# Electric parallel two-jaw gripper

**Who needs it, and why**
- Small machine shops and labs buy it from our catalogue for a light robot or gantry. Many have no compressed air and no controls engineer.
- Two fingers stay parallel and close equally about the centre. The controller is built in.

**Performance**
- Total opening 26 mm, full stroke within 0.5 s.
- Grip 50 N at each jaw without a time limit, 100 N for a few seconds.
- Payload 1 kg: flat parts, and round bars of 15 to 20 mm.
- Closing on the same part repeats within 0.02 mm.
- A held part stays held if the supply fails.
- At mid-finger, each finger takes 100 N along or across its travel; it also takes 150 N pressed down.

**Size and mass**
- Within 70 x 45 mm in plan and 170 mm tall, over everything fitted, jaws open or shut.
- At most 35 mm thick apart from the cable connector, so that grippers can stand in a row.
- At most 650 g.

**Must fit**
- Existing brackets, on all four sides: M4 screws in rows 38, 58 and 78 mm above the base, 3 mm pins at 48 and 68 mm. Columns are 20 mm apart on wide sides, 24 mm on narrow ones.
- Existing base plates: four M3 screws on 12 x 23 mm, two 3 mm pins 23 mm apart.
- M8 eight-pole A-coded cable: 24 V DC, RS485, two inputs, two outputs. About 14 W at peak.

**Environment and service**
- Dry indoor air, IP40.
- Customers change fingers with a hex key.

**Volume and cost**
- 1,500 a year.
- Parts and assembly at most 400 US dollars.

**Shop and suppliers**
- We have machining centres, lathes and an assembly bench. Regular suppliers cast, mould, extrude, bend sheet, print, grind, harden, cut gears, coat, and make circuit boards.

The designer's answer:

**What the grip asks of everything behind it**

A flat 1 kg part weighs 9.8 N. Two jaws at 50 N with a friction of 0.2 hold 2 × 0.2 × 50 = 20 N, so the force suits the payload. The harder cases are moments. I expect mid-finger to lie about 25 mm above the guide and the drive to pull about 5 mm below it. At 100 N that makes 100 × 30.2 = 3.0 N m tipping each jaw along its travel. A side load of 100 N rolls the jaw with 2.5 N m.

**Standing the drive up**

A 22 mm motor with its gearbox is 62 mm long, and a brake adds 12. Lying across the body that is 74 mm, more than the 70 allowed, so the drive stands upright under the jaws. A 23.5 mm bore in a body 30 mm thick leaves 3.25 mm of wall, less 0.4 under a shallow recess outside.

To move two jaws oppositely I weigh a screw with left and right threads against a pinion between two racks. A screw of 2 mm lead could hold without a brake. But it lies across the motor's axis, so it needs a right-angle gear and thrust bearings in the head, and 6.5 turns in half a second. One pinion on the gearbox's axis drives both racks directly, and the cost aim settles it.

The pinion has module 0.5 and 16 teeth, so a 4 mm pitch radius; 13 mm a jaw is 186 degrees. The motor gives 20 mN m rated and 40 peak. Through 30:1 at 70% efficiency that is 0.42 N m, or 0.42 / (2 × 0.004) = 52 N a jaw, and 105 N at peak. A 20:1 gearbox would give 35 N. At 40 mm/s the motor turns at about 2,870 rpm.

**When only one jaw touches**

With both jaws gripping, the rack forces balance. If one jaw meets the part first, one rack takes it all: 0.84 / 0.004 = 210 N, or 223 N along the tooth's pressure line. The gearbox's own bearings sit only 4.8 mm apart, with the mesh 16 mm beyond the front one. That one would see 223 × 20.8 / 4.8 = 966 N against a static rating of 220. So the pinion gets its own 687 bearing, 4.8 mm under the mesh. It takes 319 N of its 510, and the gearbox's front bearing drops to 96 N.

About 3.8 mm of tooth width meshes. With a form factor of 0.3, one rack at 210 N gives 210 / (3.8 × 0.5 × 0.3) = 368 MPa at the root. That asks for case-hardened 16MnCr5 in pinion and racks.

**A guide that neither sticks nor rocks**

A plain slide 40 mm long would be cheap. But 3.0 N m over 40 mm presses at least 76 N on each end, and at a friction of 0.15 that eats 23 N of a 105 N grip. It also needs clearance, which shows at the fingertip. I choose crossed rollers, 2 mm in diameter, eight to a cage, two cages to a jaw. The two slides pass each other in separate lanes with one 4 mm rail between them, so both keep 40 mm of length in a 57 mm head.

The side load is the worst for the rollers. The rows stand 7.5 mm apart, so 2.5 N m puts 333 N on each, shared by the four rollers that face the right way: 83 N upright, 118 N along their 45 degree line. The direct side force adds about 18 N. With the jaw open, that force also acts about 15 mm outside the middle of the rollers; the twist of 1.5 N m adds some 43 N at the end ones. The cage supplier must confirm about 180 N a roller.

The jaw is 100Cr6 with its raceways ground into it; separate raceway strips would eat into a slide only 7 mm wide. Rails are of the same steel. The head is aluminium. Behind each side rail its wall is 2 mm thick, 1.5 at the outside reliefs. An outward side load presses on it with 333 + 100 = 433 N. If that section alone took this at 3 mm, it would see about 1,300 / (43 × 1.5² / 6) = 81 MPa. An inward side load also lifts the rail against the lip above: 333 N out and 333 N up, 3 mm above and 4 mm inside the wall's foot, make about 145 MPa. 6061-T6 yields at about 275 MPa, so it carries both. Rather than hold the whole lane to microns, we gauge it and grind the side rail's back to suit, for a preload of 0.003 mm.

**Holding on without current**

A spring-applied brake of 40 mN m sits on the motor's rear shaft. Ignoring friction, 105 N a jaw asks 0.84 / 30 = 28 mN m there. Each grip ends with the brake closing while the motor still pushes, which also spares heat. If the supply is cut earlier, 400 µF falling from 18.5 to 11 V gives 44 mJ. That is 14 ms at the 3.1 W of a rated grip, and the brake needs 6. At the 14 W of a peak push it would be only 3 ms, so the controller drops the motor to its rated grip within 1 ms of seeing the cut. That leaves 30 mJ, or 9.7 ms more at 3.1 W.

If the gripper homed by opening as soon as power returned, it could drop the part on a hand. So the controller keeps the brake closed until a fresh signal at an input or an RS485 command tells it to open, and homes only then. Neither this rule nor the 1 ms drop is in the model yet; the firmware must have both before release.

**Making 1,500 bodies**

The housing needs a bore, two bays and 2 mm board slots running through 86 mm. Milled from solid, those slots are out of reach of a cutter that thin. An extrusion brings them for the price of a die; we saw it, mill the outside and holes, and anodise. Cap, head, flange and fingers are milled from 6061 bar, since each has holes and seats from several sides and 1,500 doesn't repay casting tools plus the same machining. End plates are laser-cut spring steel. The magnet hub is turned brass. Gear motor, brake, bearing, cages, connector and fasteners are bought.

**Boards and wires**

The drive board, 78.4 x 25.6 mm, stands in the housing's slots beside the motor. It rests on the cap's rim, and a silicone buffer at its top stops it rattling. A small encoder board faces a magnet on the rear shaft. Four leads end in keyed plugs at the board's lower edge; the encoder and host leads lie in a trough in the cap. No wire moves with the jaws.

**Putting it together**

The head is built first: rails, then each jaw with its rack and cages. The pinion enters from below with both jaws against their open stops, so the teeth are in phase. Gear motor and flange follow, then brake, magnet and encoder. The housing slides over all this. With the jaws at mid-stroke, the four head screws can be reached. Board, plugs and cap close the bottom, and the fingers go on last. For service the jaws are parked at mid-stroke before the power goes off, since the brake then locks them there. The cap comes off, the plugs are pulled, and the head lifts out with the drive; the magnet hub has a set screw, so the brake can be changed.

**Check against the brief**

- Opening: met, 26 mm. Stroke time: 13 / 40 = 0.33 s plus ramps; to be tested.
- Grip: 52 and 105 N by calculation. The margin is 5% and rests on 70% efficiency; to be tested. If it falls short, the gearbox needs a higher ratio, for which the stroke time leaves room.
- Payload: met for flat parts at a friction of 0.2, gripped at their centre of mass and moved gently. Bars of 15 to 20 mm: met likewise, they bear on the notch's flanks.
- Repeatability: to be tested. The rack mesh has 0.08 mm of backlash, and the gearbox adds its own; closing always from one side takes it up.
- Held on power failure: met by estimate. The brake needs 6 ms; the motor still grips for 14 ms after a cut at rated grip, and, once the firmware has the 1 ms drop, for 1 + 9.7 = 10.7 ms after one during a peak push, where 52 N a jaw still carries the part. Both cuts, and the return of power, are to be tested with a part in the jaws.
- Finger loads: to be tested, subject to the roller rating.
- Plan: met, 61 x 38.2 mm over plate screws and connector. Height: met, 150 mm. Thickness: met, 30 mm; but the connector leaves through the wide rear face, so grippers standing back to front need a gap for it and its cable. Whether that suits the row is still to be asked of the buyer; if not, the connector must move to a narrow side.
- Mass: 550 g estimated; to be weighed.
- Brackets and base plates: the patterns are met, with M4 at 38, 58 and 78 mm, pins at 48 and 68, columns 20 and 24 apart, and M3 below on 12 x 23 mm with pins 23 apart. The M4 threads are only 4.5 mm deep and the M3 ones 4, so screw length matters: the buyer must tell us how far the existing screws and pins stand out.
- M8 cable: met, the plug has eight poles, A-coded, for 24 V, RS485, two inputs and two outputs.
- Supply: 24 V × 0.6 A, about 14 W at peak; to be tested.
- IP40: missed at the guide, which is open above and at its ends. The body is closed; to be tested. Bellows over the guide would take up opening or length, so before the catalogue says IP40 we ask the buyer: is IP40 for the body alone enough?
- Finger change: met, two M3 screws each.
- Volume: the processes suit 1,500 a year.
- Cost: not costed, so the limit of 400 US dollars isn't shown to be kept; parts and assembly must be priced first. The extrusion, the single pinion, the bought drive and the fitted side rails serve it.

design.py (build123d, millimetres) builds the pieces and their assembly, and ends with product, the parts list, where each made piece names the folder of its shop programs. Its other words: bodies: what moves as one, the first standing still; joins: how the copies of a body hold; joints: a tree, each at 0 in the pose drawn; stops: copies that meet at the end of a range; couples: gears, screws, belts and cables; cables: drawn only; order: each copy with the way it comes from, and how far; show: about six seconds of the product at work; planet: wheels on a carrier; yearly: how many are made in a year; spec: the ratings, loads, sizes and flows of such a product; aside: pushed off its place meanwhile; drives: what moves each axis; tools: tool points with their payload; unit: two parts of one bought reducer or screw. Part 1 of 2:

FILE: design.py
"""Slim electric parallel gripper: brushless gear motor, pinion and two racks, jaws on crossed rollers."""

import math

from build123d import *


# Body
WIDTH, DEPTH, CORNER = 57, 30, 1
CAP_H, HOUSING_H, HEAD_H = 12, 86, 21
CAP_INSET = 0.3
RECESS, RECESS_R, RECESS_W, RECESS_EDGE = 0.4, 2, 12, 0.2
STRIP_TOP = 79
PANEL_X, PANEL_KNEE = 16.5, 69
SIDE_RECESS_Z, SIDE_RECESS_L = 43, 66
RELIEF, RELIEF_FOOT, RELIEF_R = 0.5, 4, 3
RELIEF_IN, RELIEF_OUT, RELIEF_KNEE = 13.5, 24.5, 12

# Screws: ISO 4762 heads and ISO 273 clearance holes. All screws and set screws go in with medium thread lock.
PITCH = {1.6: 0.35, 2: 0.4, 3: 0.5, 4: 0.7}
HEAD_D, KEY = {2: 3.8, 3: 5.5}, {2: 1.5, 3: 2.5}
CLEAR, COUNTERBORE = {2: 2.2, 3: 3.4}, {2: 4.1, 3: 5.8}
DRILL_POINT, REAM_STOCK, REAM_RUN, LEAD_IN = 140, 0.2, 0.6, 0.3
DOWEL_D, DOWEL_L, DOWEL_SLIP = 2, 6, 0.02
DOWEL_IN, DOWEL_ROOM = DOWEL_L / 2, DOWEL_L / 2 + 0.3

# Mounting faces: M4 threads and 3 H7 dowel holes in turn
MOUNT_Z, MOUNT_PITCH, MOUNT_ROWS = 46, 10, 5
FRONT_COLUMNS, SIDE_COLUMNS = 20, 24
MOUNT_THREAD, MOUNT_PIN = 4, 3
MOUNT_DEEP = 4.5
BASE_COLUMNS, BASE_ROWS, BASE_DEEP = 12, 23, 4

# Inside of the extruded housing, and the lamp in its left face
MOTOR_BORE, ROOM_L, ROOM_W = 23.5, 52, 15.6
BAY_IN, BAY_OUT, BAY_W, ROOM_R = 13, 21.2, 24, 1
SLOT_X, SLOT_W, SLOT_SPAN, SLOT_R = 16.8, 2, 26, 0.4
BORE_LEAD, SLOT_MOUTH = 0.5, 3.2  # lead-ins for the drive and the board
TIE_X, TIE_Y, TIE_DEEP = 49, 21, 7  # pitches of the head's and the cap's screws
BODY_PINS = [(6.5, 12.4), (6.5, -12.4)]  # both on one side, so head and cap fit one way only
LAMP_D, LAMP_L, LAMP_TIGHT = 3, 6, 0.08

# Base cap
CAP_FLOOR, CAP_TROUGH, CAP_SHELF, CAP_BAY, CAP_R = 1.5, 13, 6.2, 23, 3.5
CAP_GRIP = 6
INLET_X, INLET_WALL, INLET_HOLE, INLET_POCKET, INLET_R = 14.6, 3, 8.1, 12.6, 1.5
INLET_THREAD, INLET_PITCH, INLET_OUT, INLET_IN, INLET_PCD, NUT_AF, NUT_H = 8, 1, 11.5, 4, 3.6, 10, 2
INLET_Y, INLET_Z = DEPTH / 2 - CAP_INSET - INLET_WALL, CAP_H / 2  # at any angle, the nut's corners stay within the cap's height

# Guide head
CHANNEL_W, CHANNEL_FLOOR, RIDGE_W, RIDGE_TOP, HEAD_EDGE = 20, 5, 8.5, 7, 0.6
ROLLER_Z = 14.5
HEAD_GRIP, GROOVE_END, GROOVE_R = 1.9, 9, 2.5
RAIL_SLOT_L, RAIL_SLOT_R, RAIL_PLAY = 43.2, 6, 0.03
LOCK_PITCH, LOCK_Y, LOCK_DEEP, LOCK_L = 15, 11.8, 4.3, 3
STOP_Y, STOP_TOP = 7.5, 6.9
STOP_SEAT = CHANNEL_FLOOR - STOP_TOP + DOWEL_L

# Crossed roller guide. All three fixed rails bear on the head over their length, and each lane has its own preload of 0.003:
# the lane is gauged, the back of its side rail is ground to suit, and the rollers come in grades of 0.001.
ROLLER_D, ROLLER_L, ROLLER_PITCH, ROLLERS, ROLLER_GAP = 2, 1.9, 4, 8, 0.5
CAGE_L, CAGE_T, CAGE_H = 33, 0.3, 5.6
VEE = ROLLER_D / math.sqrt(2) - ROLLER_GAP / 2
VEE_SLIT, VEE_RELIEF = 0.5, 0.15  # run-out for the grinding wheel
VEE_LEAD = 1  # length of the lead-in at the jaw's leading end
RAIL_L, SIDE_RAIL_T, SIDE_RAIL_H, LOCK_NOTCH_W, LOCK_NOTCH = 43, 3, 6, 2.2, 0.8
CENTRE_RAIL_H, FOOT_W, FOOT_H, RAIL_SCREWS, RAIL_GRIP, RAIL_PINS = 11.5, 6.6, 3.8, 25, 3, 36
ARCH_W, ARCH_H, ARCH_R = 12, 4.6, 2.5
ROLLER_STOP_D, ROLLER_STOP_HOLE, CREEP = 1.5, 1.55, 0.75  # a pin closes each end of each fixed raceway, and lets a cage creep so far

# Jaws, measured from the gripping face and the rollers' line
OPENING = 26
STROKE = OPENING / 2
JAW_W, JAW_D, JAW_T, JAW_TOP, JAW_EDGE = 15.5, 20.5, 5.5, 12.5, 0.3
LANE_Y, SLIDE_W, SLIDE_TOP, NECK_Y = 6, 7, 5.5, 0.5
SLIDE_L, SLIDE_UNDER = 40, 3.2
PLATE_T, PLATE_PLAY, PLATE_SCREWS, TAB_W, TAB_H, PLATE_R = 1, 0.3, 7, 3.5, 1.5, 0.3
PLATE_DEEP, FINGER_DEEP = 2.6, 6.6
CENTRE_RAIL_T = 2 * (LANE_Y - SLIDE_W / 2 - ROLLER_GAP)
SLIDE_X = JAW_W - PLATE_T - SLIDE_L / 2
CAGE_X = STROKE / 4  # a cage runs half the stroke, about the middle of the rails
RACEWAY_L = 2 * (CAGE_X + CREEP) + (ROLLERS - 1) * ROLLER_PITCH + ROLLER_D
ROLLER_STOPS = RACEWAY_L + ROLLER_STOP_D

# Fingers
FINGER_D, FINGER_H, TIP_CHAMFER, LIP_CHAMFER, FINGER_EDGE = 20, 25, 2, 0.4, 0.3
NOTCH, NOTCH_ROOT, NOTCH_ANGLE, NOTCH_R = 5, 3.5, 120, 3.5
FINGER_SCREW_X, FINGER_PIN_X, FINGER_HOLES, FINGER_GRIP = 9.5, 4, 12, 20.5

# Rack and pinion
MODULE, TEETH, SHIFT, PRESSURE_ANGLE, BACKLASH = 0.5, 16, 0.4, 20, 0.04
PINION_FACE, TOOTH_LEAD, HUB_D, HUB_H, HUB_SCREW_Z, HUB_SCREW_L = 4.1, 0.4, 6.9, 10.7, 1.9, 2
NECK_D, NECK_H, PINION_SLIP, PINION_RELIEF = 6.6, 0.8, 0.03, 4.2
RACK_T, RACK_GAPS, RACK_FIRST_GAP = 4, 14, -2
RACK_SCREW_Y, RACK_SCREWS, RACK_GRIP, RACK_DEEP = 6.2, 27, 1.8, 2.8
RACK_PIN_Y, RACK_PINS, RACK_PIN_IN, RACK_PIN_ROOM, RACK_DOWEL_L = 6.6, 13, 1.5, 2.7, 4
PITCH_R = MODULE * TEETH / 2
TOOTH_PITCH = math.pi * MODULE
RACK_LINE = PITCH_R + SHIFT * MODULE
RACK_TIPS, RACK_ROOTS = RACK_LINE - MODULE, RACK_LINE + 1.25 * MODULE
RACK_X = OPENING / 2 + SLIDE_X
RACK_GAP_XS = [(RACK_FIRST_GAP + k) * TOOTH_PITCH - RACK_X for k in range(RACK_GAPS)]

# Drive: 22 mm gear motor, flange, brake and encoder
DRIVE_D, GEARBOX_L, MOTOR_L, RATIO = 22, 26, 36, 30
SHAFT_D, SHAFT_FLAT, SHAFT_L, FLAT_L, ROTOR_SHAFT_D, ROTOR_FLAT, BOND = 4, 1.5, 13, 11.3, 3, 1.2, 0.04
GEARBOX_PCD, PILOT_D, NOSE_H, NOSE_L, RING_D, CAN_BORE, BELL_L = 19, 12, 1.3, 7.5, 18, 20, 5
# The pinion has its own 687 bearing (C0 510 N), 4.8 under the mesh. With all the peak torque on one rack (223 N)
# it takes 319 N, and the gearbox's front bearing (C0 220 N) 96 N.
B687, B684, B683 = (7, 14, 5), (4, 9, 4), (3, 7, 3)  # bore, outside, width
JOURNAL_D, BEARING_SEAT = B687[0] + 0.006, B687[1]  # k5 and H7
FLANGE_D, FLANGE_T, FLANGE_L, EAR_W, EAR_R, FLANGE_SCREWS = 23, 6, 51, 14.4, 3.5, 44
SPIGOT_H, SPIGOT_PLAY, GEARBOX_GRIP, FLANGE_GRIP, KEY_HOLE = 1.9, 0.03, 3, 2.8, 2.5
FLANGE_PIN = (16, 4.5)  # the flange fits one way only, with the leads toward the board
BRAKE_D, BRAKE_L, BRAKE_PCD, DISC_D, DISC_T, DISC_Z = 20, 12, 16, 13, 1.2, 2
MAGNET_D, MAGNET_H, MAGNET_HUB_D, MAGNET_HUB_H, MAGNET_HUB_GAP = 6, 2.5, 8, 5.5, 0.5
MAGNET_SLIP, MAGNET_SCREW, MAGNET_SCREW_L, MAGNET_SCREW_Z = 0.02, 1.6, 2.5, 4
STANDOFF_L, STANDOFF_AF, STANDOFF_STUD = 8, 3.2, 3
MOTOR_NM, MOTOR_PEAK_NM, EFFICIENCY, JAW_SPEED = 0.02, 0.04, 0.7, 40

# Boards and their plugs: JST SH, 1 mm pitch
BOARD_L, BOARD_W, BOARD_T, BOARD_R = 78.4, 25.6, 1.6, 0.5
ENCODER_D, ENCODER_W, ENCODER_T, ENCODER_SOCKET_X = 22, 13, 1.2, 5
SOCKET_L, SOCKET_H, SOCKET_DEEP, SOCKET_WALL, PLUG_OUT, SOCKET_X, SOCKET_Y = 4.25, 2.9, 3, 0.5, 2, 0.8, 8.4
PLUG_TIGHT = 0.06
BUFFER_L, BUFFER_W, BUFFER_T = 12, 4, 2

# Heights in the product
HEAD_Z = CAP_H + HOUSING_H
GUIDE_Z = HEAD_Z + ROLLER_Z
DRIVE_Z = HEAD_Z - FLANGE_T
BRAKE_Z = DRIVE_Z - GEARBOX_L - MOTOR_L
MAGNET_Z = BRAKE_Z - BRAKE_L - MAGNET_HUB_GAP - MAGNET_HUB_H
ENCODER_Z = BRAKE_Z - BRAKE_L - STANDOFF_L - ENCODER_T
PINION_Z = HEAD_Z + RIDGE_TOP - HUB_H
KEY_HOLE_Z = PINION_Z + HUB_SCREW_Z - HEAD_Z
BOARD_Z = CAP_H

# Hole patterns
MOUNT_ZS = [MOUNT_Z + (k - (MOUNT_ROWS - 1) / 2) * MOUNT_PITCH for k in range(MOUNT_ROWS)]
TIES = [(i * TIE_X / 2, j * TIE_Y / 2) for i, j in ((1, 1), (-1, 1), (-1, -1), (1, -1))]
LOCKS = [(k * LOCK_PITCH, side * LOCK_Y) for side in (1, -1) for k in (-side, 0, side)]
BASE_THREADS = [(i * BASE_COLUMNS / 2, j * BASE_ROWS / 2) for i, j in ((1, 1), (-1, 1), (-1, -1), (1, -1))]
BASE_PINS = [(0, BASE_ROWS / 2), (0, -BASE_ROWS / 2)]
STOPS = [(side * (RACK_X - SLIDE_L / 2 + DOWEL_D / 2), side * STOP_Y) for side in (1, -1)]
PLATE_ZS = [-SLIDE_UNDER - RACK_T / 2, -SLIDE_UNDER - RACK_T / 2 + PLATE_SCREWS]
GEARBOX_HOLES = [(GEARBOX_PCD / 2 * math.cos(a), GEARBOX_PCD / 2 * math.sin(a)) for a in map(math.radians, (30, 150, 210, 330))]  # four of its six
POCKETS = [Location(((k - (ROLLERS - 1) / 2) * ROLLER_PITCH, 0, 0), (45 if k % 2 else -45, 0, 0)) for k in range(ROLLERS)]

ON_BASE = (Align.CENTER, Align.CENTER, Align.MIN)
UNDER_TOP = (Align.CENTER, Align.CENTER, Align.MAX)


def pair(pitch):
    """Two places, a pitch apart about the middle."""
    return [-pitch / 2, pitch / 2]


def facing(normal, points):
    """Places for holes in a face that looks along the normal."""
    return Locations(*[Plane(origin=point, z_dir=normal) for point in points])


def turned(profile):
    """A solid of revolution about Z from (radius, z) corners."""
    return Solid.revolve(Face(Wire.make_polygon([(r, 0, z) for r, z in profile])), 360, Axis.Z)


def stepped_hole(steps, point=False, mouth=0):
    """Cuts a hole of (diameter, depth) steps at each current place, with a drill's point and a chamfered mouth."""
    first = steps[0][0] / 2
    profile, top = [(0, 0), (first + mouth, 0)], mouth
    for d, depth in steps:
        profile += [(d / 2, -top)] * bool(top) + [(d / 2, -depth)]
        top = depth
    tip = steps[-1][0] / 2 / math.tan(math.radians(DRILL_POINT / 2)) if point else 0
    add(turned([*profile, (0, -top - tip)]), mode=Mode.SUBTRACT)


def drilled_for(size, deep):
    """How deep the core hole goes under a thread."""
    return round(deep + 1.6 * PITCH[size], 1)


def blind_thread(size, deep):
    stepped_hole([(size, deep), (size - PITCH[size], drilled_for(size, deep))], point=True)


def blind_dowel_hole(d, deep):
    stepped_hole([(d, deep), (round(d - REAM_STOCK, 1), deep + REAM_RUN)], point=True, mouth=LEAD_IN)


def counterbored(size, length, grip):
    stepped_hole([(COUNTERBORE[size], length - grip), (CLEAR[size], length)])


def vee_groove(face_y, inward, z, length, x=0):
    """Cuts a 90 degree raceway along X into the face at face_y, with a slit at its root."""
    with BuildSketch(Plane.YZ.offset(x), mode=Mode.PRIVATE) as section:
        half = [(0, VEE), (VEE - VEE_SLIT / 2, VEE_SLIT / 2), (VEE + VEE_RELIEF, VEE_SLIT / 2)]
        corners = half + [(deep, -high) for deep, high in reversed(half)]
        Polygon(*[(face_y + inward * deep, z + high) for deep, high in corners], align=None)
    extrude(section.sketch, amount=length / 2, both=True, mode=Mode.SUBTRACT)


def vee_lead_in(face_y, inward, x):
    """Flares the end of a raceway that runs from x toward +X."""
    sections = [Face(Wire.make_polygon([(at, face_y, deep), (at, face_y + inward * deep, 0), (at, face_y, -deep)]))
                for at, deep in ((x, VEE + LEAD_IN), (x + 2 * VEE_LEAD, VEE - LEAD_IN))]
    loft(sections, ruled=True, mode=Mode.SUBTRACT)


def shallow_recesses(face, outlines, deep):
    """Cuts flat recesses into a face and breaks their edges."""
    for outline in outlines.faces():
        extrude(face * outline, amount=deep, dir=-face.z_dir, mode=Mode.SUBTRACT)
        rim = Face(outline.outer_wire().offset_2d(RECESS_EDGE, kind=Kind.INTERSECTION))
        extrude(face * (rim if rim.normal_at().Z < 0 else -rim), amount=RECESS_EDGE, taper=45, mode=Mode.SUBTRACT)


def body_outline(inset=0):
    with BuildSketch(mode=Mode.PRIVATE) as outline:
        Rectangle(WIDTH - 2 * inset, DEPTH - 2 * inset)
        chamfer(outline.vertices(), CORNER)
    return outline.sketch


def housing_room():
    """The extrusion's hollow: motor bore, two bays, and a pair of board slots in each."""
    with BuildSketch(mode=Mode.PRIVATE) as room:
        Circle(MOTOR_BORE / 2)
        Rectangle(ROOM_L, ROOM_W)
        with GridLocations(BAY_IN + BAY_OUT, 0, 2, 1):
            Rectangle(BAY_OUT - BAY_IN, BAY_W)
        fillet([v for v in room.vertices() if abs(v.Y) > 1 and not (abs(v.Y) > ROOM_W / 2 + 1 and abs(v.X) < SLOT_X)], ROOM_R)
        with GridLocations(2 * SLOT_X, 0, 2, 1):
            RectangleRounded(SLOT_W, SLOT_SPAN, SLOT_R)
    return room.sketch


def face_recesses(past=1):
    """The strip and the two edge panels of a wide face; past carries their open sides on into the air."""
    edge = WIDTH / 2 + past
    with BuildSketch(mode=Mode.PRIVATE) as recesses:
        Polygon((PANEL_X, -past), (edge, -past), (edge, PANEL_KNEE + edge - PANEL_X), (PANEL_X, PANEL_KNEE), align=None)
        mirror(about=Plane.YZ)
        with Locations((0, -past)):
            Rectangle(RECESS_W, STRIP_TOP + past, align=(Align.CENTER, Align.MIN))
        fillet([v for v in recesses.vertices() if v.Y > 0 and abs(v.X) < WIDTH / 2], RECESS_R)
    return recesses.sketch


def side_recess():
    with BuildSketch(mode=Mode.PRIVATE) as recess:
        with Locations((0, SIDE_RECESS_Z)):
            RectangleRounded(RECESS_W, SIDE_RECESS_L, RECESS_R)
    return recess.sketch


def make_housing():
    with BuildPart() as housing:
        extrude(body_outline(), amount=HOUSING_H)
        extrude(housing_room(), amount=HOUSING_H, mode=Mode.SUBTRACT)
        for side in (1, -1):  # the rear and left faces repeat the front and right
            wide = Plane(origin=(0, side * DEPTH / 2, 0), x_dir=(-side, 0, 0), z_dir=(0, side, 0))
            narrow = Plane(origin=(side * WIDTH / 2, 0, 0), x_dir=(0, side, 0), z_dir=(side, 0, 0))
            for face, recesses, columns in ((wide, face_recesses(), FRONT_COLUMNS), (narrow, side_recess(), SIDE_COLUMNS)):
                shallow_recesses(face, recesses, RECESS)
                with Locations(face):
                    with Locations(*[(u, z) for u in pair(columns) for z in MOUNT_ZS[::2]]):
                        blind_thread(MOUNT_THREAD, MOUNT_DEEP)
                    with Locations(*[(u, z) for u in pair(columns) for z in MOUNT_ZS[1::2]]):
                        blind_dowel_hole(MOUNT_PIN, MOUNT_DEEP)
        for up, z in ((1, HOUSING_H), (-1, 0)):
            with facing((0, 0, up), [(x, y, z) for x, y in TIES]):
                blind_thread(3, TIE_DEEP)
            with facing((0, 0, up), [(x, y, z) for x, y in BODY_PINS]):
                blind_dowel_hole(DOWEL_D, DOWEL_IN)
        with Locations((0, 0, HOUSING_H)):
            Cone(MOTOR_BORE / 2 - BORE_LEAD, MOTOR_BORE / 2 + BORE_LEAD, 2 * BORE_LEAD, align=UNDER_TOP, mode=Mode.SUBTRACT)
        with Locations(*[(-SLOT_X, y) for y in pair(BAY_W)]):
            Cone(SLOT_MOUTH / 2, 0, SLOT_MOUTH / 2, align=ON_BASE, mode=Mode.SUBTRACT)
        with facing((-1, 0, 0), [(-WIDTH / 2, 0, MOUNT_Z)]):
            stepped_hole([(LAMP_D, (WIDTH - ROOM_L) / 2)])
    return housing.part


def cap_trough():
    with BuildSketch(mode=Mode.PRIVATE) as trough:
        RectangleRounded(ROOM_L, CAP_TROUGH, CAP_R)
    return trough.sketch


def cap_bay():
    """Room for the plugs and the encoder board; the rim beside it holds the drive board up."""
    with BuildSketch(mode=Mode.PRIVATE) as bay:
        Rectangle(BAY_OUT, CAP_BAY, align=(Align.MAX, Align.CENTER))
        fillet(bay.vertices().group_by(Axis.X)[0], CAP_R)
        Circle(CAP_BAY / 2)
    return bay.sketch


def inlet_pocket():
    """The connector goes in from here with its lead on; the floor keeps its flange from turning."""
    with BuildSketch(mode=Mode.PRIVATE) as pocket:
        with Locations((INLET_X, 0)):
            RectangleRounded(INLET_POCKET, INLET_Y, INLET_R, align=(Align.CENTER, Align.MIN))
    return pocket.sketch


def make_base_cap():
    with BuildPart() as cap:
        extrude(body_outline(CAP_INSET), amount=CAP_H)
        chamfer(cap.edges().group_by(Axis.Z)[0], LEAD_IN)
        extrude(Pos(0, 0, CAP_FLOOR) * cap_trough(), amount=CAP_H, mode=Mode.SUBTRACT)
        extrude(Pos(0, 0, CAP_FLOOR) * inlet_pocket(), amount=CAP_H, mode=Mode.SUBTRACT)
        extrude(Pos(0, 0, CAP_SHELF) * cap_bay(), amount=CAP_H, mode=Mode.SUBTRACT)
        with facing((0, 0, -1), TIES):
            counterbored(3, CAP_H, CAP_GRIP)
        with facing((0, 0, -1), BASE_THREADS):
            blind_thread(3, BASE_DEEP)
        with facing((0, 0, -1), BASE_PINS):
            blind_dowel_hole(MOUNT_PIN, BASE_DEEP)
        with facing((0, 0, 1), [(x, y, CAP_H) for x, y in BODY_PINS]):
            blind_dowel_hole(DOWEL_D + DOWEL_SLIP, DOWEL_ROOM)
        with facing((0, 1, 0), [(INLET_X, DEPTH / 2 - CAP_INSET, INLET_Z)]):
            stepped_hole([(INLET_HOLE, INLET_WALL)], mouth=LEAD_IN)
    return cap.part


def head_reliefs(past=1):
    """The three reliefs of a wide face, open at the top."""
    top, tip = HEAD_H + past, RELIEF_KNEE - (RELIEF_OUT - RELIEF_IN)
    with BuildSketch(mode=Mode.PRIVATE) as reliefs:
        Polygon((RELIEF_IN, tip), (RELIEF_OUT, RELIEF_KNEE), (RELIEF_OUT, top), (RELIEF_IN, top), align=None)
        fillet([v for v in reliefs.vertices() if v.Y < HEAD_H], RECESS_R)
        mirror(about=Plane.YZ)
        with Locations((0, RELIEF_FOOT)):
            Rectangle(RECESS_W, top - RELIEF_FOOT, align=(Align.CENTER, Align.MIN))
        fillet([v for v in reliefs.vertices() if v.Y < HEAD_H and abs(v.X) < RELIEF_IN - 1], RELIEF_R)
    return reliefs.sketch


def head_grooves():
    """Beside the ridge, for the end plates' tabs; they stop short of the bearing's seat."""
    with BuildSketch(mode=Mode.PRIVATE) as grooves:
        with Locations(*[(GROOVE_END, y) for y in pair((CHANNEL_W + RIDGE_W) / 2)]):
            RectangleRounded(WIDTH / 2, (CHANNEL_W - RIDGE_W) / 2, GROOVE_R, align=(Align.MIN, Align.CENTER))
        mirror(about=Plane.YZ)
    return grooves.sketch


def make_guide_head():
    with BuildPart() as head:
        extrude(body_outline(), amount=HEAD_H)
        with Locations((0, 0, RIDGE_TOP)):
            Box(WIDTH, CHANNEL_W, HEAD_H, align=ON_BASE, mode=Mode.SUBTRACT)
        extrude(Pos(0, 0, CHANNEL_FLOOR) * head_grooves(), amount=RIDGE_TOP - CHANNEL_FLOOR, dir=(0, 0, 1), mode=Mode.SUBTRACT)
        chamfer(head.edges().filter_by(Axis.X).group_by(Axis.Z)[-1], HEAD_EDGE)
        for side in (1, -1):
            wide = Plane(origin=(0, side * DEPTH / 2, 0), x_dir=(-side, 0, 0), z_dir=(0, side, 0))
            shallow_recesses(wide, head_reliefs(), RELIEF)  # the rear ones repeat the front
        with BuildSketch(Plane.XY.offset(ROLLER_Z - SIDE_RAIL_H / 2)):  # slots for the side rails
            RectangleRounded(RAIL_SLOT_L + 2 * RAIL_SLOT_R, CHANNEL_W + 2 * SIDE_RAIL_T, RAIL_SLOT_R)
        extrude(amount=SIDE_RAIL_H + RAIL_PLAY, mode=Mode.SUBTRACT)
        with facing((0, 0, 1), [(x, y, HEAD_H) for x, y in TIES]):
            counterbored(3, HEAD_H, HEAD_GRIP)
        with facing((0, 0, 1), [(x, y, HEAD_H) for x, y in LOCKS]):
            blind_thread(2, LOCK_DEEP)
        with facing((0, 0, -1), [(0, 0)]):
            stepped_hole([(BEARING_SEAT, RIDGE_TOP)], mouth=LEAD_IN)
        with facing((0, 0, -1), [(x, 0) for x in pair(FLANGE_SCREWS)]):
            stepped_hole([(3, RIDGE_TOP)])
        with facing((0, 0, -1), [FLANGE_PIN]):
            blind_dowel_hole(DOWEL_D, DOWEL_IN)
        with facing((0, 0, -1), [(x, 0) for x in pair(RAIL_SCREWS)]):
            counterbored(3, RIDGE_TOP, RAIL_GRIP)
        with facing((0, 0, 1), [(x, 0, RIDGE_TOP) for x in pair(RAIL_PINS)]):
            blind_dowel_hole(DOWEL_D, DOWEL_IN)
        with facing((0, 0, 1), [(x, y, CHANNEL_FLOOR) for x, y in STOPS]):
            stepped_hole([(DOWEL_D + DOWEL_SLIP, STOP_SEAT), (DOWEL_D - REAM_STOCK, CHANNEL_FLOOR)], mouth=LEAD_IN)
        with facing((0, 0, -1), BODY_PINS):
            blind_dowel_hole(DOWEL_D + DOWEL_SLIP, DOWEL_ROOM)
    return head.part


def centre_rail_arch():
    """Seen from the front: room for the pinion. The foot beside it stops the bearing's outer ring."""
    with BuildSketch(Plane.XZ, mode=Mode.PRIVATE) as arch:
        RectangleRounded(ARCH_W, 2 * ARCH_H, ARCH_R)
    return arch.sketch


def make_centre_rail():
    roller_z = ROLLER_Z - RIDGE_TOP
    with BuildPart() as rail:
        Box(RAIL_L, CENTRE_RAIL_T, CENTRE_RAIL_H, align=ON_BASE)
        Box(RAIL_L, FOOT_W, FOOT_H, align=ON_BASE)
        extrude(centre_rail_arch(), amount=FOOT_W / 2, both=True, mode=Mode.SUBTRACT)
        for side in (1, -1):
            vee_groove(side * CENTRE_RAIL_T / 2, -side, roller_z, RAIL_L)
        with facing((0, 1, 0), [(x, CENTRE_RAIL_T / 2, roller_z) for x in pair(ROLLER_STOPS)]):
            stepped_hole([(ROLLER_STOP_HOLE, CENTRE_RAIL_T)])
        with facing((0, 0, -1), [(x, 0) for x in pair(RAIL_SCREWS)]):
            blind_thread(3, FOOT_H)
        with facing((0, 0, -1), [(x, 0) for x in pair(RAIL_PINS)]):
            blind_dowel_hole(DOWEL_D + DOWEL_SLIP, DOWEL_ROOM)
    return rail.part


def make_side_rail():
    with BuildPart() as rail:
        Box(RAIL_L, SIDE_RAIL_T, SIDE_RAIL_H, align=(Align.CENTER, Align.MIN, Align.CENTER))
        chamfer(rail.edges().filter_by(Axis.X).group_by(Axis.Y)[-1], LEAD_IN)
        vee_groove(0, 1, 0, RAIL_L)
        with facing((0, -1, 0), [(x, 0) for x in pair(ROLLER_STOPS)]):
            stepped_hole([(ROLLER_STOP_HOLE, SIDE_RAIL_T)])
        with Locations((0, SIDE_RAIL_T / 2, SIDE_RAIL_H / 2)):  # the middle lock screw stands in this notch, and locates the rail lengthwise
            Box(LOCK_NOTCH_W, SIDE_RAIL_T, LOCK_NOTCH, align=UNDER_TOP, mode=Mode.SUBTRACT)
    return rail.part


def jaw_block_outline():
    with BuildSketch(mode=Mode.PRIVATE) as outline:
        Rectangle(JAW_W, JAW_D, align=(Align.MIN, Align.CENTER))
        chamfer(outline.vertices(), JAW_EDGE)
    return outline.sketch


def make_jaw():
    outer = LANE_Y + SLIDE_W / 2
    with BuildPart() as jaw:
        extrude(Pos(0, 0, JAW_TOP) * jaw_block_outline(), amount=JAW_T, dir=(0, 0, -1))
        with Locations((JAW_W / 2, (NECK_Y + outer) / 2, SLIDE_TOP)):
            Box(JAW_W, outer - NECK_Y, JAW_TOP - JAW_T - SLIDE_TOP, align=ON_BASE)
        with Locations((SLIDE_X, LANE_Y, SLIDE_TOP)):
            Box(SLIDE_L, SLIDE_W, SLIDE_TOP + SLIDE_UNDER, align=UNDER_TOP)
        for side in (1, -1):
            vee_groove(LANE_Y + side * SLIDE_W / 2, -side, 0, SLIDE_L, SLIDE_X)
            vee_lead_in(LANE_Y + side * SLIDE_W / 2, -side, SLIDE_X - SLIDE_L / 2)
            with facing((side, 0, 0), [(SLIDE_X + side * SLIDE_L / 2, LANE_Y, PLATE_ZS[1])]):
                blind_thread(2, PLATE_DEEP)
        with facing((0, 0, 1), [(FINGER_SCREW_X, y, JAW_TOP) for y in pair(FINGER_HOLES)]):
            blind_thread(3, FINGER_DEEP)
        with facing((0, 0, 1), [(FINGER_PIN_X, y, JAW_TOP) for y in pair(FINGER_HOLES)]):
            blind_dowel_hole(DOWEL_D, DOWEL_IN)
        with facing((0, 0, -1), [(SLIDE_X + x, RACK_SCREW_Y, -SLIDE_UNDER) for x in pair(RACK_SCREWS)]):
            blind_thread(2, RACK_DEEP)
        with facing((0, 0, -1), [(SLIDE_X + x, RACK_PIN_Y, -SLIDE_UNDER) for x in pair(RACK_PINS)]):
            blind_dowel_hole(DOWEL_D, RACK_PIN_IN)
    return jaw.part


def half_gap(y):
    """Half the width of a gap between the rack's teeth."""
    return (TOOTH_PITCH / 2 + BACKLASH) / 2 - (y - RACK_LINE) * math.tan(math.radians(PRESSURE_ANGLE))


def tooth_gap(more=0):
    front, back, wider = RACK_TIPS - MODULE, RACK_ROOTS + more, more / math.cos(math.radians(PRESSURE_ANGLE))
    with BuildSketch(mode=Mode.PRIVATE) as gap:
        Polygon(*[(side * (half_gap(y) + wider), y) for side, y in ((-1, front), (1, front), (1, back), (-1, back))], align=None)
    return gap.sketch


def make_rack():
    """Origin: the middle of its length, on its underside, in the pinion's plane. The teeth are pointed below, where the pinion enters."""
    with BuildPart() as rack:
        with Locations((0, RACK_TIPS, 0)):
            Box(SLIDE_L, LANE_Y + SLIDE_W / 2 - RACK_TIPS, RACK_T, align=(Align.CENTER, Align.MIN, Align.MIN))
        for x in RACK_GAP_XS:
            extrude(Pos(x, 0, 0) * tooth_gap(), amount=RACK_T, mode=Mode.SUBTRACT)
            loft([Pos(x, 0, 0) * tooth_gap(LEAD_IN), Pos(x, 0, LEAD_IN) * tooth_gap()], ruled=True, mode=Mode.SUBTRACT)
        with facing((0, 0, -1), [(x, RACK_SCREW_Y) for x in pair(RACK_SCREWS)]):
            counterbored(2, RACK_T, RACK_GRIP)
        with facing((0, 0, 1), [(x, RACK_PIN_Y, RACK_T) for x in pair(RACK_PINS)]):
            stepped_hole([(DOWEL_D + DOWEL_SLIP, RACK_PIN_ROOM), (DOWEL_D - REAM_STOCK, RACK_T)], mouth=LEAD_IN)
        for side in (1, -1):
            with facing((side, 0, 0), [(side * SLIDE_L / 2, LANE_Y, RACK_T / 2)]):
                blind_thread(2, PLATE_DEEP)
    return rack.part


def end_plate_outline():
    """It ties rack and slide and closes the jaw's raceways; at the inner end its tab meets the stop pin."""
    (left, right), top, foot, step = pair(SLIDE_W), SLIDE_TOP - PLATE_PLAY, -SLIDE_UNDER - RACK_T, RACK_TIPS - LANE_Y
    with BuildSketch(mode=Mode.PRIVATE) as outline:
        Polygon((left, top), (left, -SLIDE_UNDER), (step, -SLIDE_UNDER), (step, foot), (right - TAB_W, foot),
                (right - TAB_W, foot - TAB_H), (right, foot - TAB_H), (right, top), align=None)
        fillet(outline.vertices(), PLATE_R)
    return outline.sketch


def make_end_plate():
    with BuildPart() as plate:
        extrude(end_plate_outline(), amount=PLATE_T, dir=(0, 0, 1))
        with facing((0, 0, -1), [(0, z) for z in PLATE_ZS]):
            stepped_hole([(CLEAR[2], PLATE_T)])
    return plate.part


def finger_outline():
    middle, root = FINGER_H / 2, NOTCH_ROOT / 2
    mouth = root + NOTCH * math.tan(math.radians(NOTCH_ANGLE / 2))
    with BuildSketch(mode=Mode.PRIVATE) as outline:
        Rectangle(JAW_W, FINGER_H, align=Align.MIN)
        chamfer(outline.vertices().group_by(Axis.Y)[-1].sort_by(Axis.X)[-1], TIP_CHAMFER)
        chamfer(outline.vertices().group_by(Axis.Y)[-1].sort_by(Axis.X)[0], LIP_CHAMFER)
        Polygon((0, middle - mouth), (NOTCH, middle - root), (NOTCH, middle + root), (0, middle + mouth), align=None, mode=Mode.SUBTRACT)
        fillet([v for v in outline.vertices() if abs(v.X - NOTCH) < 0.01], NOTCH_R)
    return outline.sketch


def make_finger():
    with BuildPart() as finger:
        extrude(Plane.XZ * finger_outline(), amount=FINGER_D / 2, both=True)
        chamfer(finger.faces().filter_by(Axis.Y).edges(), FINGER_EDGE)
        with facing((0, 0, 1), [(FINGER_SCREW_X, y, FINGER_H) for y in pair(FINGER_HOLES)]):
            counterbored(3, FINGER_H, FINGER_GRIP)
        with facing((0, 0, -1), [(FINGER_PIN_X, y) for y in pair(FINGER_HOLES)]):
            blind_dowel_hole(DOWEL_D + DOWEL_SLIP, DOWEL_ROOM)
    return finger.part


def d_section(d, flat):
    """A circle with one flat, that far from its centre toward +X."""
    with BuildSketch(mode=Mode.PRIVATE) as section:
        Circle(d / 2)
        with Locations((flat, 0)):
            Rectangle(d, d, align=(Align.MIN, Align.CENTER), mode=Mode.SUBTRACT)
    return section.sketch


def pinion_bore():
    return d_section(SHAFT_D + PINION_SLIP, SHAFT_FLAT + PINION_SLIP / 2)


def make_pinion():
    """Its journal is pressed into the bearing, which sets its height; the hub slips on the gearbox's shaft and has a set screw on the flat."""
    angle = math.radians(PRESSURE_ANGLE)
    base, tip, root = PITCH_R * math.cos(angle), PITCH_R + (1 + SHIFT) * MODULE, PITCH_R - (1.25 - SHIFT) * MODULE
    involute = lambda a: math.tan(a) - a
    thick = TOOTH_PITCH / 2 + 2 * SHIFT * MODULE * math.tan(angle) - BACKLASH

    def flank(r, side):
        turn = thick / 2 / PITCH_R + involute(angle) - involute(math.acos(min(1, base / r)))
        return r * math.cos(turn), side * r * math.sin(turn)

    radii = [base + (tip - base) * k / 4 for k in range(5)]
    with BuildSketch() as tooth:
        with BuildLine():
            for side in (1, -1):
                Polyline((0, 0), flank(base, side))
                Spline(*[flank(r, side) for r in radii])
            ThreePointArc(flank(tip, -1), (tip, 0), flank(tip, 1))
        make_face()
    with BuildPart() as pinion:
        with BuildSketch(Plane.XY.offset(HUB_H)):
            Circle(root)
            with PolarLocations(0, TEETH):
                add(tooth.sketch)
        extrude(amount=PINION_FACE)
        top, reach = HUB_H + PINION_FACE, tip + TOOTH_LEAD
        add(turned([(tip - TOOTH_LEAD, top), (reach, top - 2 * TOOTH_LEAD), (reach, top)]), mode=Mode.SUBTRACT)
        journal, neck = HUB_H - B687[2], HUB_H - NECK_H
        add(turned([(0, 0), (HUB_D / 2 - LEAD_IN, 0), (HUB_D / 2, LEAD_IN), (HUB_D / 2, journal - LEAD_IN), (JOURNAL_D / 2, journal),
                    (JOURNAL_D / 2, neck), (NECK_D / 2, neck), (NECK_D / 2, HUB_H), (0, HUB_H)]))
        extrude(pinion_bore(), amount=top, mode=Mode.SUBTRACT)
        Cone(SHAFT_D / 2 + LEAD_IN, 0, SHAFT_D / 2 + LEAD_IN, align=ON_BASE, mode=Mode.SUBTRACT)
        with facing((0, 0, 1), [(0, 0, top)]):
            stepped_hole([(PINION_RELIEF, PINION_FACE)], point=True)
        with facing((1, 0, 0), [(HUB_D / 2, 0, HUB_SCREW_Z)]):
            stepped_hole([(2, HUB_D / 2)])
    return pinion.part


def flange_outline():
    with BuildSketch(mode=Mode.PRIVATE) as outline:
        Circle(FLANGE_D / 2)
        SlotOverall(FLANGE_L, EAR_W)
        fillet([v for v in outline.vertices() if abs(abs(v.Y) - EAR_W / 2) < 0.01 and abs(v.X) < FLANGE_D / 2], EAR_R)
    return outline.sketch


def make_drive_flange():
    """Origin: the middle of the face that bears on the head. Its spigot enters the bearing's seat, under the outer ring."""
    with BuildPart() as flange:
        extrude(flange_outline(), amount=FLANGE_T, dir=(0, 0, -1))
        Cylinder((BEARING_SEAT - SPIGOT_PLAY) / 2, SPIGOT_H, align=ON_BASE)
        chamfer(flange.edges().group_by(Axis.Z)[-1] + flange.edges().group_by(Axis.Z)[0], LEAD_IN)
        with facing((0, 0, -1), [(0, 0, -FLANGE_T)]):
            stepped_hole([(PILOT_D, FLANGE_T + SPIGOT_H)], mouth=LEAD_IN)
        with facing((0, 1, 0), [(0, FLANGE_D / 2, KEY_HOLE_Z)]):  # for the pinion's set screw and its key
            stepped_hole([(KEY_HOLE, FLANGE_D / 2)])
        with facing((0, 0, 1), [FLANGE_PIN]):
            stepped_hole([(CLEAR[2], FLANGE_T)], mouth=LEAD_IN)
        with facing((0, 0, 1), GEARBOX_HOLES):
            counterbored(2, FLANGE_T, GEARBOX_GRIP)
        with facing((0, 0, -1), [(x, 0, -FLANGE_T) for x in pair(FLANGE_SCREWS)]):
            counterbored(3, FLANGE_T, FLANGE_GRIP)
    return flange.part


def make_magnet_hub():
    with BuildPart() as hub:
        Cylinder(MAGNET_HUB_D / 2, MAGNET_HUB_H, align=ON_BASE)
        chamfer(hub.edges().filter_by(GeomType.CIRCLE), 0.2)
        with facing((0, 0, -1), [(0, 0)]):
            stepped_hole([(MAGNET_D + BOND, MAGNET_H), (ROTOR_SHAFT_D + MAGNET_SLIP, MAGNET_HUB_H)], mouth=0.2)
        with facing((1, 0, 0), [(MAGNET_HUB_D / 2, 0, MAGNET_SCREW_Z)]):
            stepped_hole([(MAGNET_SCREW, MAGNET_HUB_D / 2)])
    return hub.part


def board_outline():
    with BuildSketch(mode=Mode.PRIVATE) as outline:
        RectangleRounded(BOARD_L, BOARD_W, BOARD_R, align=(Align.MIN, Align.CENTER))
    return outline.sketch


def make_drive_board():
    with BuildPart() as board:
        extrude(board_outline(), amount=BOARD_T)
    return board.part


def encoder_outline():
    with BuildSketch(mode=Mode.PRIVATE) as outline:
        Circle(ENCODER_D / 2)
        Rectangle(ENCODER_W, ENCODER_D + 1, mode=Mode.INTERSECT)
    return outline.sketch


def make_encoder_board():
    with BuildPart() as board:
        extrude(encoder_outline(), amount=ENCODER_T)
        with facing((0, 0, -1), [(0, y) for y in pair(BRAKE_PCD)]):
            stepped_hole([(CLEAR[2], ENCODER_T)])
    return board.part


def make_board_buffer():
    """Closing the cap squeezes it by a fifth, end on, and so the drive board can't rattle in its slots."""
    with BuildPart() as buffer:
        with BuildSketch():
            RectangleRounded(BUFFER_L, BUFFER_W, BOARD_R)
        extrude(amount=BUFFER_T)
    return buffer.part


# The bought gear motor. Its pieces share one origin, the middle of the gearbox's face.
MOTOR_FRONT, MOTOR_REAR = -GEARBOX_L, -GEARBOX_L - MOTOR_L
GEARBOX_BEARING_ZS = [-NOSE_L, NOSE_H - B684[2]]
MOTOR_BEARING_ZS = [MOTOR_REAR + BELL_L - B683[2], MOTOR_FRONT - BELL_L]
SUN_D, SUN_L, PLANET_D, PLANET_L, CARRIER_T, RUNNING = 4.5, 6, 6.5, 5, 2.5, 0.03
MAGNET_ROTOR_D, STATOR_BORE, MOTOR_THREAD, COLLAR_D = 10, 11, 4.6, 5.5


def make_gearbox_case():
    with BuildPart() as case:
        Cylinder(DRIVE_D / 2, GEARBOX_L, align=UNDER_TOP)
        Cylinder((PILOT_D - SPIGOT_PLAY) / 2, NOSE_H, align=ON_BASE)
        with facing((0, 0, -1), [(0, 0, MOTOR_FRONT)]):
            stepped_hole([(RING_D, GEARBOX_L - NOSE_L), (B684[1], GEARBOX_L + NOSE_H)])
        with facing((0, 0, 1), GEARBOX_HOLES):
            stepped_hole([(2, MOTOR_THREAD)])
    return case.part


def make_gearbox_carrier():
    top = -NOSE_L - RUNNING
    with BuildPart() as carrier:
        with Locations((0, 0, top)):
            Cylinder(SHAFT_D / 2, SHAFT_L - top, align=ON_BASE)
            Cylinder(COLLAR_D / 2, 1, align=UNDER_TOP)
        chamfer(carrier.edges().group_by(Axis.Z)[-1], LEAD_IN)
        with Locations((SHAFT_FLAT, 0, SHAFT_L)):
            Box(1, SHAFT_D, FLAT_L, align=(Align.MIN, Align.CENTER, Align.MAX), mode=Mode.SUBTRACT)
        for stage in range(2):
            with Locations((0, 0, top - 1 - stage * (CARRIER_T + PLANET_L))):
                Cylinder(RING_D / 2 - 1, CARRIER_T, align=UNDER_TOP)
                with Locations((0, 0, -CARRIER_T)), PolarLocations((SUN_D + RING_D) / 4, 3):
                    Cylinder(PLANET_D / 2, PLANET_L, align=UNDER_TOP)
    return carrier.part


def make_gearbox_sun():
    with BuildPart() as sun:
        with Locations((0, 0, MOTOR_FRONT + 1)):
            Cylinder(SUN_D / 2, SUN_L, align=ON_BASE)
            Cylinder(ROTOR_SHAFT_D / 2, SUN_L, align=ON_BASE, mode=Mode.SUBTRACT)
    return sun.part


def make_motor_case():
    with BuildPart() as case:
        with Locations((0, 0, MOTOR_REAR)):
            Cylinder(DRIVE_D / 2, MOTOR_L, align=ON_BASE)
            Cylinder(B683[1] / 2 - 1, MOTOR_L, align=ON_BASE, mode=Mode.SUBTRACT)
        with Locations((0, 0, MOTOR_REAR + MOTOR_L / 2)):
            Cylinder(CAN_BORE / 2, MOTOR_L - 2 * BELL_L, mode=Mode.SUBTRACT)
            Cylinder(B683[1] / 2, MOTOR_L - 2 * (BELL_L - B683[2]), mode=Mode.SUBTRACT)
        with facing((0, 0, -1), [(x, 0, MOTOR_REAR) for x in pair(BRAKE_PCD)]):
            stepped_hole([(2, MOTOR_THREAD)])
    return case.part


def make_motor_stator():
    with BuildPart() as stator:
        with Locations((0, 0, MOTOR_REAR + MOTOR_L / 2)):
            Cylinder(CAN_BORE / 2, MOTOR_L - 2 * BELL_L - 1)
            Cylinder(STATOR_BORE / 2, MOTOR_L, mode=Mode.SUBTRACT)
    return stator.part


def make_motor_rotor():
    end, flat_to = MAGNET_Z + MAGNET_H - DRIVE_Z, MOTOR_REAR - 0.5
    with BuildPart() as rotor:
        with Locations((0, 0, end)):
            Cylinder(ROTOR_SHAFT_D / 2, MOTOR_FRONT + 1 + SUN_L - end, align=ON_BASE)
        with Locations((0, 0, MOTOR_REAR + MOTOR_L / 2)):
            Cylinder(MAGNET_ROTOR_D / 2, MOTOR_L - 2 * BELL_L - 2)
            Cylinder(B683[0] / 2 + 0.6, MOTOR_L - 2 * BELL_L - 2 * RUNNING)
        with Locations((ROTOR_FLAT, 0, end)):
            Box(1, ROTOR_SHAFT_D, flat_to - end, align=(Align.MIN, Align.CENTER, Align.MIN), mode=Mode.SUBTRACT)
    return rotor.part


def make_ring(bore, outside, width):
    with BuildPart() as ring:
        Cylinder(outside / 2, width, align=ON_BASE)
        Cylinder(bore / 2, width, align=ON_BASE, mode=Mode.SUBTRACT)
    return ring.part


def make_brake_coil():
    """Origin: the face that bears on the motor."""
    with BuildPart() as brake:
        Cylinder(BRAKE_D / 2, BRAKE_L, align=UNDER_TOP)
        Cylinder(COLLAR_D / 2 + 0.3, BRAKE_L, align=UNDER_TOP, mode=Mode.SUBTRACT)
        with Locations((0, 0, -DISC_Z)):
            Cylinder(DISC_D / 2 + 0.2, DISC_T + 0.1, mode=Mode.SUBTRACT)
        with facing((0, 0, 1), [(x, 0) for x in pair(BRAKE_PCD)]):
            stepped_hole([(CLEAR[2], BRAKE_L)])
        with facing((0, 0, -1), [(0, y, -BRAKE_L) for y in pair(BRAKE_PCD)]):
            stepped_hole([(2, MOTOR_THREAD)])
    return brake.part


def make_brake_disc():
    with BuildPart() as disc:
        with Locations((0, 0, -DISC_Z)):
            Cylinder(DISC_D / 2, DISC_T)
        with Locations((0, 0, -0.5)):
            Cylinder(COLLAR_D / 2, BELL_L, align=UNDER_TOP)
        extrude(d_section(ROTOR_SHAFT_D + BOND / 2, ROTOR_FLAT + BOND / 4), amount=BRAKE_L, dir=(0, 0, -1), mode=Mode.SUBTRACT)
    return disc.part


def make_roller():
    with BuildPart() as roller:
        Cylinder(ROLLER_D / 2, ROLLER_L)
    return roller.part


def make_roller_cage():
    with BuildPart() as cage:
        Box(CAGE_L, CAGE_T, CAGE_H)
        with Locations(*POCKETS):
            Cylinder(ROLLER_D / 2 + RUNNING, ROLLER_L + 2 * RUNNING, mode=Mode.SUBTRACT)
    return cage.part


def make_cap_screw(size, length):
    with BuildPart() as screw:
        Cylinder(HEAD_D[size] / 2, size, align=ON_BASE)
        Cylinder(size / 2, length, align=UNDER_TOP)
        chamfer(screw.edges().group_by(Axis.Z)[-1], 0.1 * size)
        chamfer(screw.edges().group_by(Axis.Z)[0], 0.12 * size)
        with BuildSketch(Plane.XY.offset(size)):
            RegularPolygon(KEY[size] / 2, 6, major_radius=False)
        extrude(amount=-0.55 * size, mode=Mode.SUBTRACT)
    return screw.part


def make_set_screw(size, length):
    with BuildPart() as screw:
        Cylinder(size / 2, length, align=UNDER_TOP)
        chamfer(screw.edges().group_by(Axis.Z)[0], 0.12 * size)
        with BuildSketch():
            RegularPolygon(0.45 * size / 2, 6, major_radius=False)
        extrude(amount=-0.39 * length, mode=Mode.SUBTRACT)
    return screw.part


def make_dowel(length, d=DOWEL_D):
    with BuildPart() as dowel:
        Cylinder(d / 2, length, align=ON_BASE)
        chamfer(dowel.edges().filter_by(GeomType.CIRCLE), 0.1 * d)
    return dowel.part


def make_magnet():
    """Two poles across its diameter, as the angle sensor needs."""
    with BuildPart() as magnet:
        Cylinder(MAGNET_D / 2, MAGNET_H, align=ON_BASE)
        chamfer(magnet.edges().filter_by(GeomType.CIRCLE), 0.2)
    return magnet.part


def make_standoff():
    with BuildPart() as standoff:
        with BuildSketch():
            RegularPolygon(STANDOFF_AF / 2, 6, major_radius=False)
        extrude(amount=STANDOFF_L)
        Cylinder(1, STANDOFF_STUD, align=UNDER_TOP)
        with facing((0, 0, 1), [(0, 0, STANDOFF_L)]):
            stepped_hole([(2, MOTOR_THREAD)])
    return standoff.part


def make_light_pipe():
    with BuildPart() as pipe:
        Cylinder((LAMP_D + LAMP_TIGHT) / 2, LAMP_L, align=UNDER_TOP)
        chamfer(pipe.edges().group_by(Axis.Z)[0], LEAD_IN)
        Cylinder(LAMP_D / 2 + 0.3, RECESS, align=ON_BASE)
    return pipe.part

def make_host_connector():
    """M8 x 1 panel plug, 8 poles, A-coded, IEC 61076-2-104, mounted from inside, with its lead potted in"""
    flange, flats, barrel, bore, deep = 10, 8.8, INLET_OUT, 6, 6
    with BuildPart() as connector:
        with BuildSketch():
            Circle(flange / 2)
            Rectangle(flange + 1, flats, mode=Mode.INTERSECT)
        extrude(amount=-INLET_IN / 2)
        Cylinder(INLET_THREAD / 2, barrel, align=ON_BASE)
        Cylinder(INLET_THREAD / 2 - 0.5, INLET_IN, align=UNDER_TOP)
        chamfer(connector.edges().group_by(Axis.Z)[0] + connector.edges().group_by(Axis.Z)[-1], 0.5)
        with Locations((0, 0, barrel)):
            Cylinder(bore / 2, deep, align=UNDER_TOP, mode=Mode.SUBTRACT)
        with Locations((0, 0, barrel - deep)):
            Cylinder(0.3, deep - 1, align=ON_BASE)
            with PolarLocations(INLET_PCD / 2, 7):
                Cylinder(0.3, deep - 1, align=ON_BASE)
            with Locations((-bore / 2, 0)):
                Box(1, 1, deep - 0.5, align=ON_BASE)
    return connector.part


def make_connector_nut():
    with BuildPart() as nut:
        with BuildSketch():
            RegularPolygon(NUT_AF / 2, 6, major_radius=False)
            Circle(INLET_THREAD / 2, mode=Mode.SUBTRACT)
        extrude(amount=NUT_H)
    return nut.part


def plug_tongue(ways, tight=0):
    """The keyed section that a plug and its socket share, seen from the mouth."""
    with BuildSketch(Plane.YZ, mode=Mode.PRIVATE) as tongue:
        with Locations((0, SOCKET_H / 2)):
            Rectangle(ways + 0.4 + tight, SOCKET_H - 2 * SOCKET_WALL)
        with Locations((0, SOCKET_WALL)):
            Rectangle(ways + 1 + tight, 0.8, align=(Align.CENTER, Align.MIN))
    return tongue.sketch


def make_socket(ways):
    """Origin: on the board, in the middle of its mouth, which faces -X."""
    with BuildPart() as socket:
        Box(SOCKET_L, ways + 2, SOCKET_H, align=(Align.MIN, Align.CENTER, Align.MIN))
        extrude(plug_tongue(ways), amount=SOCKET_DEEP, mode=Mode.SUBTRACT)
    return socket.part


def make_plug(ways):
    with BuildPart() as plug:
        with Locations((0, 0, SOCKET_H / 2)):
            Box(PLUG_OUT, ways + 2, SOCKET_H - 0.2, align=(Align.MAX, Align.CENTER, Align.CENTER))
        extrude(plug_tongue(ways, PLUG_TIGHT), amount=SOCKET_DEEP)
    return plug.part


# Where things stand
FLIP = Rot(180, 0, 0)
SIDES = [Rot(0, 0, 0), Rot(0, 0, 180)]  # right jaw in the rear lane, left jaw in the front lane
JAWS = [side * Pos(OPENING / 2, 0, GUIDE_Z) for side in SIDES]
RACKS = [jaw * Pos(SLIDE_X, 0, -SLIDE_UNDER - RACK_T) for jaw in JAWS]
FINGERS = [jaw * Pos(0, 0, JAW_TOP) for jaw in JAWS]
CAGES = [side * Pos(CAGE_X, LANE_Y + y, GUIDE_Z) for side in SIDES for y in pair(SLIDE_W + ROLLER_GAP)]
DRIVE = Pos(0, 0, DRIVE_Z)
TO_BACK = Rot(-90, 0, 0)
SHAFT_TURN, ROTOR_TURN = Rot(0, 0, 90), Rot(0, 0, 45)  # both set screws face where a key reaches them
PINION, MAGNET = Pos(0, 0, PINION_Z) * SHAFT_TURN, Pos(0, 0, MAGNET_Z) * ROTOR_TURN
BOARD = Plane(origin=(BOARD_T - SLOT_X - SLOT_W / 2, 0, BOARD_Z), x_dir=(0, 0, 1), z_dir=(-1, 0, 0)).location
HOST_PORT = BOARD * Pos(SOCKET_X, 0, BOARD_T)
MOTOR_PORT = BOARD * Pos(SOCKET_X, -SOCKET_Y, 0) * FLIP
BRAKE_PORT = BOARD * Pos(SOCKET_X, SOCKET_Y, 0) * FLIP
ENCODER_PORTS = [BOARD * Pos(SOCKET_X, 0, 0) * FLIP, Pos(ENCODER_SOCKET_X, 0, ENCODER_Z) * Rot(0, 180, 0)]

if __name__ == "__main__":
    jaw, rack, finger, end_plate = make_jaw(), make_rack(), make_finger(), make_end_plate()
    side_rail, cage, standoff = make_side_rail(), make_roller_cage(), make_standoff()
    dowel, short_dowel = make_dowel(DOWEL_L), make_dowel(RACK_DOWEL_L)
    m2 = {length: make_cap_screw(2, length) for length in (3, 4, 6, 16)}
    m3 = {length: make_cap_screw(3, length) for length in (6, 8, 12, 25)}
    lock_screw, side_stop, centre_stop = make_set_screw(2, LOCK_L), make_dowel(SIDE_RAIL_T, ROLLER_STOP_D), make_dowel(CENTRE_RAIL_T, ROLLER_STOP_D)
    gearbox_bearing, motor_bearing = make_ring(B684[0] + RUNNING, *B684[1:]), make_ring(B683[0] + RUNNING, *B683[1:])
    roller, socket6, plug6 = make_roller(), make_socket(6), make_plug(6)
    assembly = Compound(children=[
        Pos(0, 0, CAP_H) * make_housing(),  # Housing-1
        Pos(0, 0, 0) * make_base_cap(),  # Base cap-1
        Pos(0, 0, HEAD_Z) * make_guide_head(),  # Guide head-1
        *[Pos(x, y, z - DOWEL_IN) * dowel for z in (HEAD_Z, CAP_H) for x, y in BODY_PINS],  # Body dowel
        *[Pos(x, y, HEAD_Z + HEAD_GRIP) * m3[8] for x, y in TIES],  # Head screw
        *[Pos(x, y, CAP_H - CAP_GRIP) * FLIP * m3[12] for x, y in TIES],  # Cap screw
        *[Pos(x, y, HEAD_Z + STOP_TOP - DOWEL_L) * dowel for x, y in STOPS],  # Stop pin
        Pos(0, 0, HEAD_Z + RIDGE_TOP) * make_centre_rail(),  # Centre rail-1
        *[Pos(x, -CENTRE_RAIL_T / 2, GUIDE_Z) * TO_BACK * centre_stop for x in pair(ROLLER_STOPS)],  # Centre roller stop
        *[Pos(x, 0, HEAD_Z + RIDGE_TOP - DOWEL_IN) * dowel for x in pair(RAIL_PINS)],  # Rail dowel
        *[Pos(x, 0, HEAD_Z + RIDGE_TOP - RAIL_GRIP) * FLIP * m3[6] for x in pair(RAIL_SCREWS)],  # Rail screw
        *[side * Pos(0, CHANNEL_W / 2, GUIDE_Z) * side_rail for side in SIDES],  # Side rail
        *[side * Pos(x, CHANNEL_W / 2, GUIDE_Z) * TO_BACK * side_stop for side in SIDES for x in pair(ROLLER_STOPS)],  # Side roller stop
        *[Pos(x, y, GUIDE_Z + SIDE_RAIL_H / 2 + LOCK_L - (0 if x else LOCK_NOTCH)) * lock_screw for x, y in LOCKS],  # Lock screw
        *[place * cage for place in CAGES],  # Roller cage
        *[place * pocket * roller for place in CAGES for pocket in POCKETS],  # Roller
        *[place * jaw for place in JAWS],  # Jaw
        *[place * rack for place in RACKS],  # Rack
        *[place * Pos(x, RACK_PIN_Y, RACK_T + RACK_PIN_IN - RACK_DOWEL_L) * short_dowel for place in RACKS for x in pair(RACK_PINS)],  # Rack dowel
        *[place * Pos(x, RACK_SCREW_Y, RACK_T - RACK_GRIP) * FLIP * m2[4] for place in RACKS for x in pair(RACK_SCREWS)],  # Rack screw
        *[place * Pos(SLIDE_X + x - PLATE_T / 2, LANE_Y, 0) * Plane.YZ.location * end_plate for place in JAWS for x in pair(SLIDE_L + PLATE_T)],  # End plate
        *[place * Pos(SLIDE_X + end * (SLIDE_L / 2 + PLATE_T), LANE_Y, z) * Rot(0, 90 * end, 0) * m2[3] for place in JAWS for end in (-1, 1) for z in PLATE_ZS],  # Plate screw
        *[place * finger for place in FINGERS],  # Finger
        *[place * Pos(FINGER_PIN_X, y, -DOWEL_IN) * dowel for place in FINGERS for y in pair(FINGER_HOLES)],  # Finger dowel
        *[place * Pos(FINGER_SCREW_X, y, FINGER_GRIP) * m3[25] for place in FINGERS for y in pair(FINGER_HOLES)],  # Finger screw
        PINION * make_pinion(),  # Pinion-1
        PINION * Pos(SHAFT_FLAT + HUB_SCREW_L, 0, HUB_SCREW_Z) * Rot(0, 90, 0) * make_set_screw(2, HUB_SCREW_L),  # Pinion screw-1
        Pos(0, 0, HEAD_Z) * make_drive_flange(),  # Drive flange-1
        *[Pos(x, 0, HEAD_Z - FLANGE_GRIP) * FLIP * m3[8] for x in pair(FLANGE_SCREWS)],  # Flange screw
        Pos(*FLANGE_PIN, HEAD_Z - DOWEL_IN) * dowel,  # Flange dowel-1
        Pos(0, 0, HEAD_Z + RIDGE_TOP - B687[2]) * make_ring(B687[0], 10.4, B687[2]),  # Shaft bearing inner ring-1
        Pos(0, 0, HEAD_Z + RIDGE_TOP - B687[2]) * make_ring(10.5, B687[1], B687[2]),  # Shaft bearing outer ring-1
        DRIVE * make_gearbox_case(),  # Gearbox case-1
        DRIVE * SHAFT_TURN * make_gearbox_carrier(),  # Gearbox carrier-1
        DRIVE * make_gearbox_sun(),  # Gearbox sun-1
        *[DRIVE * Pos(0, 0, z) * gearbox_bearing for z in GEARBOX_BEARING_ZS],  # Gearbox bearing
        *[DRIVE * Pos(x, y, GEARBOX_GRIP) * m2[6] for x, y in GEARBOX_HOLES],  # Gearbox screw
        DRIVE * make_motor_case(),  # Motor case-1
        DRIVE * make_motor_stator(),  # Motor stator-1
        DRIVE * ROTOR_TURN * make_motor_rotor(),  # Motor rotor-1
        *[DRIVE * Pos(0, 0, z) * motor_bearing for z in MOTOR_BEARING_ZS],  # Motor bearing
        Pos(0, 0, BRAKE_Z) * make_brake_coil(),  # Brake coil-1
        Pos(0, 0, BRAKE_Z) * ROTOR_TURN * make_brake_disc(),  # Brake disc-1
        *[Pos(x, 0, BRAKE_Z - BRAKE_L) * FLIP * m2[16] for x in pair(BRAKE_PCD)],  # Brake screw
        MAGNET * make_magnet_hub(),  # Magnet hub-1
        MAGNET * Pos(ROTOR_FLAT + MAGNET_SCREW_L, 0, MAGNET_SCREW_Z) * Rot(0, 90, 0) * make_set_screw(MAGNET_SCREW, MAGNET_SCREW_L),  # Hub screw-1
        MAGNET * make_magnet(),  # Encoder magnet-1
        *[Pos(0, y, BRAKE_Z - BRAKE_L) * FLIP * standoff for y in pair(BRAKE_PCD)],  # Standoff
        Pos(0, 0, ENCODER_Z) * make_encoder_board(),  # Encoder board-1
        *[Pos(0, y, ENCODER_Z) * FLIP * m2[4] for y in pair(BRAKE_PCD)],  # Encoder screw
        BOARD * make_drive_board(),  # Drive board-1
        Pos(-SLOT_X, 0, DRIVE_Z - BUFFER_T) * Rot(0, 0, 90) * make_board_buffer(),  # Board buffer-1
        HOST_PORT * make_socket(8),  # Host socket-1
        HOST_PORT * make_plug(8),  # Host plug-1
        MOTOR_PORT * make_socket(3),  # Motor socket-1
        MOTOR_PORT * make_plug(3),  # Motor plug-1
        BRAKE_PORT * make_socket(2),  # Brake socket-1
        BRAKE_PORT * make_plug(2),  # Brake plug-1
        *[place * socket6 for place in ENCODER_PORTS],  # Encoder socket
        *[place * plug6 for place in ENCODER_PORTS],  # Encoder plug
        Pos(RECESS - WIDTH / 2, 0, CAP_H + MOUNT_Z) * Rot(0, -90, 0) * make_light_pipe(),  # Light pipe-1
        Pos(INLET_X, INLET_Y, INLET_Z) * TO_BACK * make_host_connector(),  # Host connector-1
        Pos(INLET_X, INLET_Y + INLET_WALL, INLET_Z) * TO_BACK * make_connector_nut(),  # Connector nut-1
    ])


def copies(name, *numbers):
    return [f"{name}-{n}" for n in numbers]
